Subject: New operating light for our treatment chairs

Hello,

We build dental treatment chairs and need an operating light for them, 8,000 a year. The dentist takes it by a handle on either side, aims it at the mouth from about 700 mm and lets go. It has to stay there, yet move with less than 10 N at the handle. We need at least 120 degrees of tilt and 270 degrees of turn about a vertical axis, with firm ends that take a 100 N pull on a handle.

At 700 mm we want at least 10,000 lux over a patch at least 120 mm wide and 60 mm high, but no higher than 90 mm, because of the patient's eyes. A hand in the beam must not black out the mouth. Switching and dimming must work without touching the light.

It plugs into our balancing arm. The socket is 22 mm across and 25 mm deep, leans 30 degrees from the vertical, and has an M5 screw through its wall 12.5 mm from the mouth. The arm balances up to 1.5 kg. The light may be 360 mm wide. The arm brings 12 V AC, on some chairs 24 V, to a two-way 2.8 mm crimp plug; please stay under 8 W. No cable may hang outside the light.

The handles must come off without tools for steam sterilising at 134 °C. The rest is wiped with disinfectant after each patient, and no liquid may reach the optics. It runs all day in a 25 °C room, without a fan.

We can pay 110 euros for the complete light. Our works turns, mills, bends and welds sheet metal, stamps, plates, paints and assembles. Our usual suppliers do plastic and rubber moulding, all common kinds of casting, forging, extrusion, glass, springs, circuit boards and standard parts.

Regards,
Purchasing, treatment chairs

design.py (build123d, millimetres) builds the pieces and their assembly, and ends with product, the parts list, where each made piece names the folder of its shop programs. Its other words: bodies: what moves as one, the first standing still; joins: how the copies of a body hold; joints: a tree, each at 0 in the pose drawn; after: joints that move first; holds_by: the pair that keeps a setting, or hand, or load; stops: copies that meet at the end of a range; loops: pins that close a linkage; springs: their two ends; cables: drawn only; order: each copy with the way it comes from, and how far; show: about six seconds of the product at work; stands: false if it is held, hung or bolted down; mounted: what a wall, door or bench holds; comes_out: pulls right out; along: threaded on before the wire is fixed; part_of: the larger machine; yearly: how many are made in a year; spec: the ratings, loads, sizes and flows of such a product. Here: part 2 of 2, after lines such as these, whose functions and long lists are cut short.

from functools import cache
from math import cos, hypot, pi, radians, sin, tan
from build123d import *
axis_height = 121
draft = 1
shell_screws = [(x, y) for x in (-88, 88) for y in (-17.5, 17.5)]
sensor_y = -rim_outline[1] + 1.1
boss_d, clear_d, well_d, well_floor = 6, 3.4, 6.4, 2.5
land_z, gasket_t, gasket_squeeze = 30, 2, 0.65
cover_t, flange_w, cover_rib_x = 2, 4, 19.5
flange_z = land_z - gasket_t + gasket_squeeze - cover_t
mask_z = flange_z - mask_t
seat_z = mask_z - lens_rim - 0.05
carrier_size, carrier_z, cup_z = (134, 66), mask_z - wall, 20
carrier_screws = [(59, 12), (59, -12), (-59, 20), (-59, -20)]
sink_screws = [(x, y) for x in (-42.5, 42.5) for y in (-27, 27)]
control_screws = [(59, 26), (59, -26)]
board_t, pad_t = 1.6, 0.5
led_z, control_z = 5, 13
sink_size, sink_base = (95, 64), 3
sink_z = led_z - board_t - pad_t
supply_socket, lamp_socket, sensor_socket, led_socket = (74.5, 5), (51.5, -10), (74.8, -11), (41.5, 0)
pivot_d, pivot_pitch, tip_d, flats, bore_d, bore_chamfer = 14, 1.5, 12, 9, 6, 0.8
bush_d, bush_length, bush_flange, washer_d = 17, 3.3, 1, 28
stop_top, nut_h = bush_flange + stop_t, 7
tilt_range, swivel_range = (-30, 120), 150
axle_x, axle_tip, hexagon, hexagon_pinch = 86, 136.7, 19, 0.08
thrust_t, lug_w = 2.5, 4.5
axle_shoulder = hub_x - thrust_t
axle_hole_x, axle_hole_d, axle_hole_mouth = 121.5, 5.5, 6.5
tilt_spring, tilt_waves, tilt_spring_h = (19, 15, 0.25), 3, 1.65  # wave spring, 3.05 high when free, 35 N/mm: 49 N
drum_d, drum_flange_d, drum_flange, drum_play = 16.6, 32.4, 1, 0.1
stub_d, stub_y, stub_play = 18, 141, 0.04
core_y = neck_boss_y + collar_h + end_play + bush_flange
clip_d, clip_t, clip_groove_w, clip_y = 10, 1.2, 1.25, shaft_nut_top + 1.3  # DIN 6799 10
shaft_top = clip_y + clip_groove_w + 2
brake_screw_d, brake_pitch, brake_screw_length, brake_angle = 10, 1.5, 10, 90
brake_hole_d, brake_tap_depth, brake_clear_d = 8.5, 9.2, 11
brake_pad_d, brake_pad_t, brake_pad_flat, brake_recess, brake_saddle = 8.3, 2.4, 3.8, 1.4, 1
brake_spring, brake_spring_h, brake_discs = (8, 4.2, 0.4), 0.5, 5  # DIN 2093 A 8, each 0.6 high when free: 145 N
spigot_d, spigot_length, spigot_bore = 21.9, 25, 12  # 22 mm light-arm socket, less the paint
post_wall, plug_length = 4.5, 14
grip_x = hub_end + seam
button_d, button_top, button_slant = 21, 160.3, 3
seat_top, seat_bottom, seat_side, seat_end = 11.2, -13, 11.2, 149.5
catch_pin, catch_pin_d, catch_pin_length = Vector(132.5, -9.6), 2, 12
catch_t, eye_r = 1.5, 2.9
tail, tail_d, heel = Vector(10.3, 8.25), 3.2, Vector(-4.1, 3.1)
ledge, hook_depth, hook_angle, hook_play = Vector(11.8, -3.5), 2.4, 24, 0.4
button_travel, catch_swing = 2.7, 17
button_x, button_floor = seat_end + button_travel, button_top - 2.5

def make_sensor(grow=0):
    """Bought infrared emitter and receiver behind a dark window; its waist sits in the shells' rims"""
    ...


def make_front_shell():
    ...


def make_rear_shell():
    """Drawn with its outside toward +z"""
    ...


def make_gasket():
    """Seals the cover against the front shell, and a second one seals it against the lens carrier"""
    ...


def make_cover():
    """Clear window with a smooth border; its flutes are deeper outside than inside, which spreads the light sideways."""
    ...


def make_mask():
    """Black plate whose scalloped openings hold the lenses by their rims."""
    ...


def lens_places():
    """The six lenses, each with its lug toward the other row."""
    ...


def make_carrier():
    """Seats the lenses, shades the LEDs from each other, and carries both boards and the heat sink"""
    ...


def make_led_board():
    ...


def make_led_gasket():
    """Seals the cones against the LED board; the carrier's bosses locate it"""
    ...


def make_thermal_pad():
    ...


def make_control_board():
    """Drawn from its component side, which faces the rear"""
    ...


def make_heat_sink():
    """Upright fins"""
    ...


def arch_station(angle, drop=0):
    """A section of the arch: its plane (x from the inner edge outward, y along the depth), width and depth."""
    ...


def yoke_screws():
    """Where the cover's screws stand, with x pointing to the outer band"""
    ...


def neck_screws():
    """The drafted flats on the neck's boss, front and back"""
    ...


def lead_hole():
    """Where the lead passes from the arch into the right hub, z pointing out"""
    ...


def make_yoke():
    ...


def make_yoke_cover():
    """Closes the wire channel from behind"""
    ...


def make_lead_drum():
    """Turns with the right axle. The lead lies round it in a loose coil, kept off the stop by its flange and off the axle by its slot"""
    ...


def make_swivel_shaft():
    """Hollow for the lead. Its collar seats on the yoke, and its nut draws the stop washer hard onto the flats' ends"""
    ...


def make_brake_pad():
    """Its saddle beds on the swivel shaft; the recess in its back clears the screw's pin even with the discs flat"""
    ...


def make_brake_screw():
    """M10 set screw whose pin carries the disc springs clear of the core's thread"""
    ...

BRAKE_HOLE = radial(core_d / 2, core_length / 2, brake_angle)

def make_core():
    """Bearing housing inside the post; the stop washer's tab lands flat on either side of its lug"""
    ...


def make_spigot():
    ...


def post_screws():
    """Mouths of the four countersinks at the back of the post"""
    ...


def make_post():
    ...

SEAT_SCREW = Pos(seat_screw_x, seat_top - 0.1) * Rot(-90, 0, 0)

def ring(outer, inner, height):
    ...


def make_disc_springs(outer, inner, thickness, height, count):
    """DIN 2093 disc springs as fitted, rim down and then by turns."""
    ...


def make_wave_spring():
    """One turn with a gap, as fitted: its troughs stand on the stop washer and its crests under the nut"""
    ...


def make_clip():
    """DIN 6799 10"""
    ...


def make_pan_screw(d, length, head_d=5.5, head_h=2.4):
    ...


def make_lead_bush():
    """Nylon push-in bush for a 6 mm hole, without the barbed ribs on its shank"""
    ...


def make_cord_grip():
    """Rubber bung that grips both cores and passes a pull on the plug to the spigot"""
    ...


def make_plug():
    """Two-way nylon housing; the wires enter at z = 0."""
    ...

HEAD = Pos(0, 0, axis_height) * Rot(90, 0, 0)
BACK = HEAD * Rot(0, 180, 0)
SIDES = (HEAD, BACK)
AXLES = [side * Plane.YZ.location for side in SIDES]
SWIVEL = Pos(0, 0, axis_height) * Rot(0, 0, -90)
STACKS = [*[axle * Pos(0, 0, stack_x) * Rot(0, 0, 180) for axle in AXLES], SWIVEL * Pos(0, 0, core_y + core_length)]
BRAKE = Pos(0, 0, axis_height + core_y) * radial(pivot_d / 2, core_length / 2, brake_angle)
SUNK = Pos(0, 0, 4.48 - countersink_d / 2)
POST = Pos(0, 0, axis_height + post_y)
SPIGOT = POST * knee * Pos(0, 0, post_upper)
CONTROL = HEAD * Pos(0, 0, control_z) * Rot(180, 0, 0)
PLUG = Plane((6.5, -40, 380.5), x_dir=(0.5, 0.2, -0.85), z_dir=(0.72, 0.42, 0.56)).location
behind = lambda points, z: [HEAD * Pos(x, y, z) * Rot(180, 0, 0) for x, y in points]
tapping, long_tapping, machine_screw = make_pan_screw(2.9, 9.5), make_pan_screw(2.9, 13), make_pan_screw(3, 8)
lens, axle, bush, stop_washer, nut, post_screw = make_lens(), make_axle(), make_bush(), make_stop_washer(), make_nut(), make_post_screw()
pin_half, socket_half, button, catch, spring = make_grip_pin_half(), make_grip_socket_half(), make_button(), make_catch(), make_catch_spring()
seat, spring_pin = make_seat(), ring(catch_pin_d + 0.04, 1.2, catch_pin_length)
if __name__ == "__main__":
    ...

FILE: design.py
    thrust_washer, neck_screw, gasket = ring(washer_d, 15, thrust_t), make_pan_screw(4, 8, 8, 3.1), make_gasket()
    assembly = Compound(children=[
        SPIGOT * make_spigot(),  # Spigot-1
        SPIGOT * Pos(0, 0, -plug_length) * make_cord_grip(),  # Cord grip-1
        POST * make_post(),  # Post-1
        *[POST * place * SUNK * post_screw for place in post_screws()],  # Post screw, thread lock
        Pos(0, 0, axis_height + core_y) * make_core(),  # Post core-1
        SWIVEL * make_swivel_shaft(),  # Swivel shaft-1
        HEAD * make_yoke(),  # Yoke-1

        BACK * make_yoke_cover(),  # Yoke cover-1
        *[BACK * place * Pos(0, 0, well_floor) * machine_screw for place in yoke_screws()],  # Yoke screw
        *[HEAD * place * Rot(draft, 0, 0) * Pos(0, 0, 0.05) * neck_screw for place in neck_screws()],  # Neck screw, thread lock
        *[place * axle for place in AXLES],  # Axle
        *[place * Pos(0, 0, axle_shoulder) * thrust_washer for place in AXLES],  # Thrust washer
        *[place * bush for place in (*STACKS, SWIVEL * Pos(0, 0, core_y) * Rot(180, 0, 0))],  # Bush
        *[place * Pos(0, 0, bush_flange) * stop_washer for place in STACKS],  # Stop washer
        STACKS[0] * Pos(0, 0, stop_top + drum_play) * Rot(0, 0, 180) * make_lead_drum(),  # Lead drum-1
        STACKS[1] * Pos(0, 0, stop_top) * make_wave_spring(),  # Wave spring-1
        STACKS[1] * Pos(0, 0, stop_top + tilt_spring_h) * nut,  # Friction nut, thread lock-1
        STACKS[2] * Pos(0, 0, stop_top) * nut,  # Shaft nut, thread lock-1
        SWIVEL * Pos(0, 0, clip_y) * make_clip(),  # Safety clip-1
        BRAKE * make_brake_pad(),  # Brake pad-1
        BRAKE * Pos(0, 0, brake_pad_t) * make_disc_springs(*brake_spring, brake_spring_h, brake_discs),  # Brake spring-1
        BRAKE * Pos(0, 0, brake_pad_t + brake_discs * brake_spring_h + brake_screw_length) * make_brake_screw(),  # Brake screw-1
        *[place * make_lead_bush() for place in (HEAD * lead_hole(), SWIVEL * Pos(0, 0, shaft_top))],  # Lead bush
        HEAD * make_front_shell(),  # Front shell-1
        BACK * make_rear_shell(),  # Rear shell-1
        *[HEAD * Pos(0, 0, z) * gasket for z in (flange_z + cover_t, flange_z - gasket_t + gasket_squeeze)],  # Gasket
        HEAD * make_cover(),  # Clear cover-1
        HEAD * Pos(0, 0, mask_z) * make_mask(),  # Mask-1
        *[HEAD * place * Pos(0, 0, seat_z) * lens for place in lens_places()],  # Lens
        HEAD * make_carrier(),  # Lens carrier-1
        HEAD * Pos(0, 0, led_z) * make_led_gasket(),  # LED gasket-1
        HEAD * Pos(0, 0, led_z - board_t) * make_led_board(),  # LED board-1
        HEAD * Pos(0, 0, sink_z) * make_thermal_pad(),  # Thermal pad-1
        BACK * Pos(0, 0, -sink_z) * make_heat_sink(),  # Heat sink-1
        CONTROL * make_control_board(),  # Control board-1
        HEAD * Pos(0, sensor_y) * make_sensor(),  # Sensor-1
        *[place * long_tapping for place in behind(sink_screws, sink_z - sink_base)],  # Sink screw
        *[place * tapping for place in behind(carrier_screws, cup_z - 2)],  # Head screw
        *[place * tapping for place in behind(control_screws, control_z - board_t)],  # Head screw
        *[place * tapping for place in behind(shell_screws, -well_floor)],  # Head screw
        *[side * pin_half for side in SIDES],  # Grip pin half
        *[side * socket_half for side in SIDES],  # Grip socket half
        *[place * Pos(0, 0, button_x) * button for place in AXLES],  # Button
        *[side * seat for side in SIDES],  # Grip seat
        *[side * SEAT_SCREW * SUNK * post_screw for side in SIDES],  # Seat screw
        *[side * Pos(catch_pin) * Pos(0, 0, -catch_t / 2) * catch for side in SIDES],  # Catch
        *[side * Pos(catch_pin) * Pos(0, 0, -catch_pin_length / 2) * spring_pin for side in SIDES],  # Catch pin
        *[place * Pos(0, 0, seat_end) * spring for place in AXLES],  # Catch spring
        PLUG * make_plug(),  # Plug-1
    ])


def copies(name, *numbers):
    return [f"{name}-{n}" for n in numbers or (1,)]


def put(names, way, travel=40):
    return {"put": names, "from": list(way), "travel": travel}


def at(x, y, z):
    """A point of the head's frame in the product."""
    return [x, -z, y + axis_height]


def made(folder, material, finish):
    return {"folder": folder, "material": material, "finish": finish}


def brake_thread(male, place, length):
    """The brake's thread, running in against the z axis of place."""
    return {"threads": [{"male": male, "d": brake_screw_d, "pitch": brake_pitch,
                         "from": list(place.position), "to": list((place * Pos(0, 0, -length)).position)}]}


def wire(finish, points, d=1.5):
    """A wire through (body, point) pairs; at each it heads from the point before to the one after."""
    spots = [Vector(p) for _, p in points]
    ways = [((spots[min(k + 1, len(spots) - 1)] - p).normalized() if k + 1 < len(spots) else Vector()) +
            ((p - spots[k - 1]).normalized() if k else Vector()) for k, p in enumerate(spots)]
    return {"d": d, "finish": finish, "through": [[body, list(p), list(way.normalized())] for (body, _), p, way in zip(points, spots, ways)]}


def lead(s):
    """One core of the supply lead, from the plug to the control board."""
    e = 0.8 * s
    channel = [arch_station(angle)[0].from_local_coords((5, e - 2.2)) for angle in (72, 60, 48, 36, 24, 12)]
    hole = [(lead_hole() * Pos(e + 0.6, 0, z)).position for z in (4, 0, -3.5)]
    coil = lambda *turns: [at(axle_hole_x + e - 3 * (1 - a / 360), r * cos(radians(a)), r * sin(radians(a))) for a, r in turns]
    return [("post", (PLUG * Pos(-2 * s, 0, z)).position) for z in (3, -2)] + [
        *[("post", (SPIGOT * Pos(e, -e, z)).position) for z in (spigot_length - 2, spigot_length - 9)],
        *[("post", (SPIGOT * Pos(2 * e, 0, z - plug_length)).position) for z in (14, 9, -3, -8)],
        *[("yoke", at(0, y, e)) for y in (shaft_top + 2, shaft_top - 4, stub_y + 3, stub_y - 3)], ("yoke", at(10, 132, e - 4)),
        *[("yoke", at(*p)) for p in channel], ("yoke", at(116.5 + e, 38, -3)), *[("yoke", at(*p)) for p in hole],
        *[("yoke", p) for p in coil((15, 13.5), (60, 15), (105, 15.5), (150, 15.5))],  # one loose turn round the drum takes up the tilt
        *[("head", p) for p in coil((195, 15.5), (240, 15.5), (285, 14.5), (325, 12.5), (358, 9), (360, 3))],
        *[("head", at(x, -e, 0)) for x in (axle_hole_x - 4, axle_shoulder, axle_x - 1)],
        *[("head", (CONTROL * Pos(supply_socket[0], supply_socket[1] - 1.25 * s, z)).position) for z in (14, board_t + 1)]]


def lamp_lead(s):
    """One core from the control board to the LED board."""
    x, y = lamp_socket
    return [("head", p) for p in (*[(CONTROL * Pos(x, y + s, z)).position for z in (board_t + 1, 11)],
                                  at(50.5, 6 + s, 1), at(49.5, s, led_z + 1.5), at(led_socket[0] + 2, s, led_z + 2.5))]


def sensor_lead():
    return [("head", p) for p in (*[(CONTROL * Pos(*sensor_socket, z)).position for z in (board_t + 1, 12)],
                                  at(68, 0, -8), at(66, -22, -5), at(54, -33, -4), at(30, -36.5, 0),
                                  at(12, sensor_y + 6.5, 0), at(7.5, sensor_y + 6.5, 0))]


WHITE, PAINT, BLACK = "#e4e4e8 plastic", "#e4e4e8 paint", "black plastic"
TURNED_STEEL, STAINLESS = "free-cutting steel 11SMnPb30", "stainless steel 304"
NUT, SHAFT_NUT, POST_SCREW, NECK_SCREW = (f"{name}, thread lock" for name in ("Friction nut", "Shaft nut", "Post screw", "Neck screw"))
TOP, FRONT, REAR = (0, 0, 1), (0, -1, 0), (0, 1, 0)
HANDS = ((1, "right", 1), (2, "left", -1))
outward = lambda place: (place * Pos(0, 0, 1)).position - place.position
each = lambda names, way: [put(copies(name), way) for name in names]

order = [
    {"put": ["Yoke-1"]}, put(["Swivel shaft-1"], TOP), put(copies(NECK_SCREW, 1), FRONT), put(copies(NECK_SCREW, 2), REAR),
    put(["Lead bush-1"], outward(HEAD * lead_hole()), 10),
    {"group": "core", "steps": [{"put": ["Post core-1"]}, put(["Bush-3"], TOP), put(["Bush-4"], (0, 0, -1))]},
    put(["@core"], TOP), put(["Stop washer-3"], TOP), put(copies(SHAFT_NUT), TOP), put(["Safety clip-1"], REAR), put(["Lead bush-2"], TOP),
    *[step for n, hand, s in HANDS for step in (
        put([f"Bush-{n}"], (s, 0, 0)), put([f"Thrust washer-{n}"], (-s, 0, 0)), put([f"Axle-{n}"], (-s, 0, 0), 60), put([f"Stop washer-{n}"], (s, 0, 0)))],
    *each(["Wave spring", NUT], (-1, 0, 0)), put(["Lead drum-1"], (1, 0, 0)), put(["Yoke cover-1"], REAR), put(copies("Yoke screw", 1, 2, 3, 4), REAR),
    put(["Post-1"], TOP, 60),
    {"group": "spigot", "steps": [{"put": ["Spigot-1"]}, put(["Cord grip-1"], -outward(SPIGOT), 15)]}, put(["@spigot"], outward(SPIGOT)),
    *[put([f"{POST_SCREW}-{k + 1}"], outward(place), 20) for k, place in enumerate(post_screws())],
    put(["Brake pad-1"], REAR), {"group": "brake", "steps": [{"put": ["Brake screw-1"]}, put(["Brake spring-1"], FRONT)]}, put(["@brake"], REAR),
    put(["Plug-1"], outward(PLUG), 10),
    {"group": "optics", "steps": [{"put": ["Lens carrier-1"]}, put(copies("Lens", *range(1, 7)), FRONT), put(["Mask-1"], FRONT)]},
    {"group": "lamp", "steps": [
        {"put": ["Front shell-1"]}, put(["Gasket-1"], REAR), put(["Clear cover-1"], REAR), put(["Gasket-2"], REAR), put(["@optics"], REAR),
        put(copies("Head screw", 1, 2, 3, 4), REAR), put(["LED gasket-1"], REAR), put(["LED board-1"], REAR),
        put(["Thermal pad-1"], REAR), put(["Heat sink-1"], REAR),
        put(copies("Sink screw", 1, 2, 3, 4), REAR), put(["Control board-1"], REAR), put(copies("Head screw", 5, 6), REAR), put(["Sensor-1"], REAR)]},
    put(["@lamp"], FRONT, 70), put(["Rear shell-1"], REAR, 60), put(copies("Head screw", 7, 8, 9, 10), REAR)]

for n, hand, s in HANDS:
    order += [
        {"group": f"{hand} seat", "steps": [{"put": [f"Grip seat-{n}"]}, put([f"Catch spring-{n}"], (s, 0, 0)), put([f"Button-{n}"], (s, 0, 0)),
                                            put([f"Catch-{n}"], (0, 0, -1)), put([f"Catch pin-{n}"], FRONT)]},
        put([f"@{hand} seat"], (s, 0, 0)), put([f"Seat screw-{n}"], TOP),
        {"group": f"{hand} grip", "steps": [{"put": [f"Grip socket half-{n}"]}, put([f"Grip pin half-{n}"], (0, -s, 0))]},
        {**put([f"@{hand} grip"], (s, 0, 0)), "aside": {f"Catch-{n}": [0, 0, hook_depth + 0.2]}}]

product = {
    "name": "Dental operating light",
    "yearly": 8000,
    "pieces": {
        "Spigot": made("spigot", "aluminium 6061-T6", PAINT),
        "Post": made("post", "aluminium A356", PAINT),
        "Post core": made("post_core", "aluminium 6061-T6", "aluminium") | brake_thread(False, BRAKE_HOLE, brake_tap_depth),
        "Swivel shaft": made("swivel_shaft", TURNED_STEEL, "zinc steel"),
        "Yoke": made("yoke", "aluminium A380", PAINT),
        "Yoke cover": made("yoke_cover", "ABS", WHITE),
        "Axle": made("axle", TURNED_STEEL, "zinc steel"),
        "Bush": made("bush", "acetal (POM)", "white plastic"),
        "Stop washer": made("stop_washer", "steel C45", "zinc steel"),
        "Front shell": made("front_shell", "ABS", WHITE),
        "Rear shell": made("rear_shell", "ABS", WHITE),
        "Gasket": made("gasket", "foam", "black rubber"),
        "LED gasket": made("led_gasket", "foam", "black rubber"),
        "Clear cover": made("clear_cover", "PC", "clear"),
        "Mask": made("mask", "ABS", BLACK),
        "Lens": made("lens", "acrylic", "clear"),
        "Lens carrier": made("lens_carrier", "PC", BLACK),
        "LED board": made("led_board", "FR4", BLACK),
        "Thermal pad": made("thermal_pad", "silicone", "grey rubber"),
        "Heat sink": made("heat_sink", "aluminium 6063-T6", "aluminium"),
        "Control board": made("control_board", "FR4", "green plastic"),
        "Grip pin half": made("grip_pin_half", "PPSU", WHITE),
        "Grip socket half": made("grip_socket_half", "PPSU", WHITE),

        "Button": made("button", "acetal (POM)", "#38383a plastic"),
        "Grip seat": made("grip_seat", "aluminium A380", "aluminium"),
        "Catch": made("catch", STAINLESS, "stainless steel"),
        "Catch spring": made("catch_spring", STAINLESS, "stainless steel"),
        "Lead drum": made("lead_drum", "acetal (POM)", "white plastic"),
        "Brake pad": made("brake_pad", "acetal (POM)", "white plastic"),
        "Brake screw": made("brake_screw", TURNED_STEEL, "zinc steel") | brake_thread(True, Pos(), brake_screw_length),
        POST_SCREW: {"bought": "ISO10642 M4x12"},
        "Seat screw": {"bought": "ISO10642 M4x12"},
        NECK_SCREW: {"bought": "ISO7045 M4x8"},
        "Yoke screw": {"bought": "ISO7045 M3x8"},
        "Head screw": {"bought": "TAPPING 2.9x9.5"},
        "Sink screw": {"bought": "TAPPING 2.9x13"},
        "Thrust washer": {"bought": "NYLON M14"},
        **{name: {"bought": "thin hexagon nut ISO 8675 M14 x 1.5", "finish": "zinc steel", "material": "bolt steel 23MnB4", "grams": 13,
                  "threads": [{"male": False, "d": pivot_d, "pitch": pivot_pitch, "from": [0, 0, 0], "to": [0, 0, nut_h]}]} for name in (NUT, SHAFT_NUT)},
        "Safety clip": {"bought": "DIN6799 10"},
        "Wave spring": {"bought": "single-turn wave spring 19 x 15 x 0.25, 3 waves, 3.05 high when free, 35 N/mm", "finish": "blackened steel",
                        "material": "spring steel", "grams": 0.2},
        "Brake spring": {"bought": "five disc springs DIN 2093 A 8, 8 x 4.2 x 0.4, in series", "finish": "blackened steel",
                         "material": "spring steel", "grams": 0.6},
        "Catch pin": {"bought": "spring pin ISO 8752 2 x 12, stainless", "finish": "stainless steel", "material": STAINLESS, "grams": 0.2},
        "Lead bush": {"bought": "ribbed nylon push-in grommet for a 6 mm hole", "finish": BLACK, "material": "PA6", "grams": 0.1},
        "Cord grip": {"bought": "two-core strain-relief grommet for a 12 mm hole", "finish": "black rubber", "material": "rubber", "grams": 1.5},
        "Sensor": {"bought": "infrared reflex sensor 5 V, 15 to 60 mm, four wires", "finish": BLACK, "material": "PC", "grams": 3},
        "Plug": {"bought": "two-way 2.8 mm crimp plug, 24 V 6 A", "finish": "white plastic", "material": "PA6", "grams": 2},
    },

    "bodies": {
        "post": ["Spigot-1", "Post-1"],
        "yoke": ["Yoke-1", "Yoke cover-1", "Swivel shaft-1", *copies("Yoke screw", 1, 2, 3, 4), *copies(NECK_SCREW, 1, 2), *copies("Bush", 1, 2),
                 *copies("Lead bush", 1, 2), "Stop washer-3", *copies(SHAFT_NUT), "Safety clip-1"],
        "head": ["Front shell-1", "Rear shell-1", "Gasket-1", "Gasket-2", "Clear cover-1", "Mask-1", *copies("Lens", *range(1, 7)), "Lens carrier-1",
                 "LED gasket-1", "LED board-1", "Thermal pad-1", "Heat sink-1", "Control board-1", "Sensor-1", *copies("Sink screw", 1, 2, 3, 4),
                 *copies("Head screw", *range(1, 11)), "Lead drum-1", "Wave spring-1", *copies(NUT),
                 *[c for name in ("Axle", "Thrust washer", "Stop washer", "Grip seat", "Seat screw", "Catch pin", "Catch spring")
                   for c in copies(name, 1, 2)]],
        **{f"{hand} grip": [f"Grip pin half-{n}", f"Grip socket half-{n}"] for n, hand, _ in HANDS},
        **{f"{hand} button": [f"Button-{n}"] for n, hand, _ in HANDS},
        **{f"{hand} catch": [f"Catch-{n}"] for n, hand, _ in HANDS},
    },
    # The lead bushes hold by barbed ribs, which aren't drawn
    "joins": [["Swivel shaft-1", "Yoke-1", "glue"], ["Cord grip-1", "Spigot-1", "press"],  # retaining compound takes up the stub's play
              ["Lead bush-1", "Yoke-1", "press"], ["Lead bush-2", "Swivel shaft-1", "press"],
              *[[f"Catch pin-{n}", f"Grip seat-{n}", "press"] for n in (1, 2)],
              *[[f"Bush-{n}", "Yoke-1" if n < 3 else "Post core-1", "press"] for n in (1, 2, 3, 4)],
              *[[f"Grip pin half-{n}", f"Grip socket half-{n}", "weld"] for n in (1, 2)]],
    "joints": [
        {"name": "swivel", "type": "hinge", "on": "post", "moves": "yoke", "at": at(0, core_y, 0), "axis": TOP,
         "range": [-swivel_range, swivel_range], "holds_by": ["Brake pad-1", "Swivel shaft-1"]},
        {"name": "tilt", "type": "hinge", "on": "yoke", "moves": "head", "at": at(0, 0, 0), "axis": [1, 0, 0],
         "range": tilt_range, "holds_by": ["Stop washer-2", "Bush-2"]},
        *[joint for n, hand, s in HANDS for joint in (
            {"name": f"{hand} grip", "type": "slide", "on": "head", "moves": f"{hand} grip", "at": at(s * grip_x, 0, 0), "axis": [s, 0, 0],
             "range": [0, 35], "comes_out": True, "after": {f"{hand} button": button_travel}, "holds_by": [f"Catch-{n}", f"Grip pin half-{n}"]},
            {"name": f"{hand} button", "type": "slide", "on": "head", "moves": f"{hand} button", "at": at(s * button_top, 0, 0),
             "axis": [-s, 0, 0], "range": [0, button_travel]},
            {"name": f"{hand} catch", "type": "hinge", "on": "head", "moves": f"{hand} catch", "at": at(s * catch_pin.X, catch_pin.Y, 0),
             "axis": [0, -s, 0], "range": [0, catch_swing]})],
    ],
    "stops": [*[{"joint": "swivel", "at": s * swivel_range, "between": ["Stop washer-3", "Post core-1"]} for s in (1, -1)],
              *[{"joint": "tilt", "at": end, "between": ["Stop washer-1", "Yoke-1"]} for end in tilt_range],
              *[{"joint": f"{hand} button", "at": button_travel, "between": [f"Button-{n}", f"Grip seat-{n}"]} for n, hand, _ in HANDS],
              *[{"joint": f"{hand} catch", "at": 0, "between": [f"Catch-{n}", f"Grip seat-{n}"]} for n, hand, _ in HANDS]],
    "loops": [{"between": [f"{hand} button", f"{hand} catch"], "type": "slot", "at": at(s * (catch_pin + tail).X, (catch_pin + tail).Y, 0),
               "axis": REAR, "along": TOP} for _, hand, s in HANDS],
    "springs": [{"copy": f"Catch spring-{n}", "from": ["head", at(s * seat_end, 0, 0)],
                 "to": [f"{hand} button", at(s * button_floor, 0, 0)]} for n, hand, s in HANDS],
    "cables": [wire("#b0202c plastic", lead(1)), wire(BLACK, lead(-1)), wire("#b0202c plastic", lamp_lead(1), 1.3), wire(BLACK, lamp_lead(-1), 1.3),
               wire("grey plastic", sensor_lead(), 2.5)],
    "order": order,
    "show": [{"move": {"tilt": 50}, "seconds": 1}, {"light": True, "seconds": 0.6}, {"move": {"swivel": 45}, "seconds": 1},
             {"move": {"swivel": -30, "tilt": 80}, "seconds": 1.2}, {"move": {"swivel": 0, "tilt": 0}, "seconds": 1},
             {"move": {"right button": button_travel}, "seconds": 0.3}, {"move": {"right grip": 35}, "seconds": 0.5},
             {"move": {"right grip": 0}, "seconds": 0.5}, {"move": {"right button": 0}, "seconds": 0.2}],
    "stands": False,
    "mounted": ["Spigot-1"],
    "part_of": "dental chair",
    "spec": {"volts": 12, "watts": 7, "size": [325, None, None], "grams": 1100, "mates": [["Spigot-1", "M5"]],
             "loads": [{"joint": "tilt", "newtons": 100}, {"joint": "swivel", "newtons": 100}]},
}
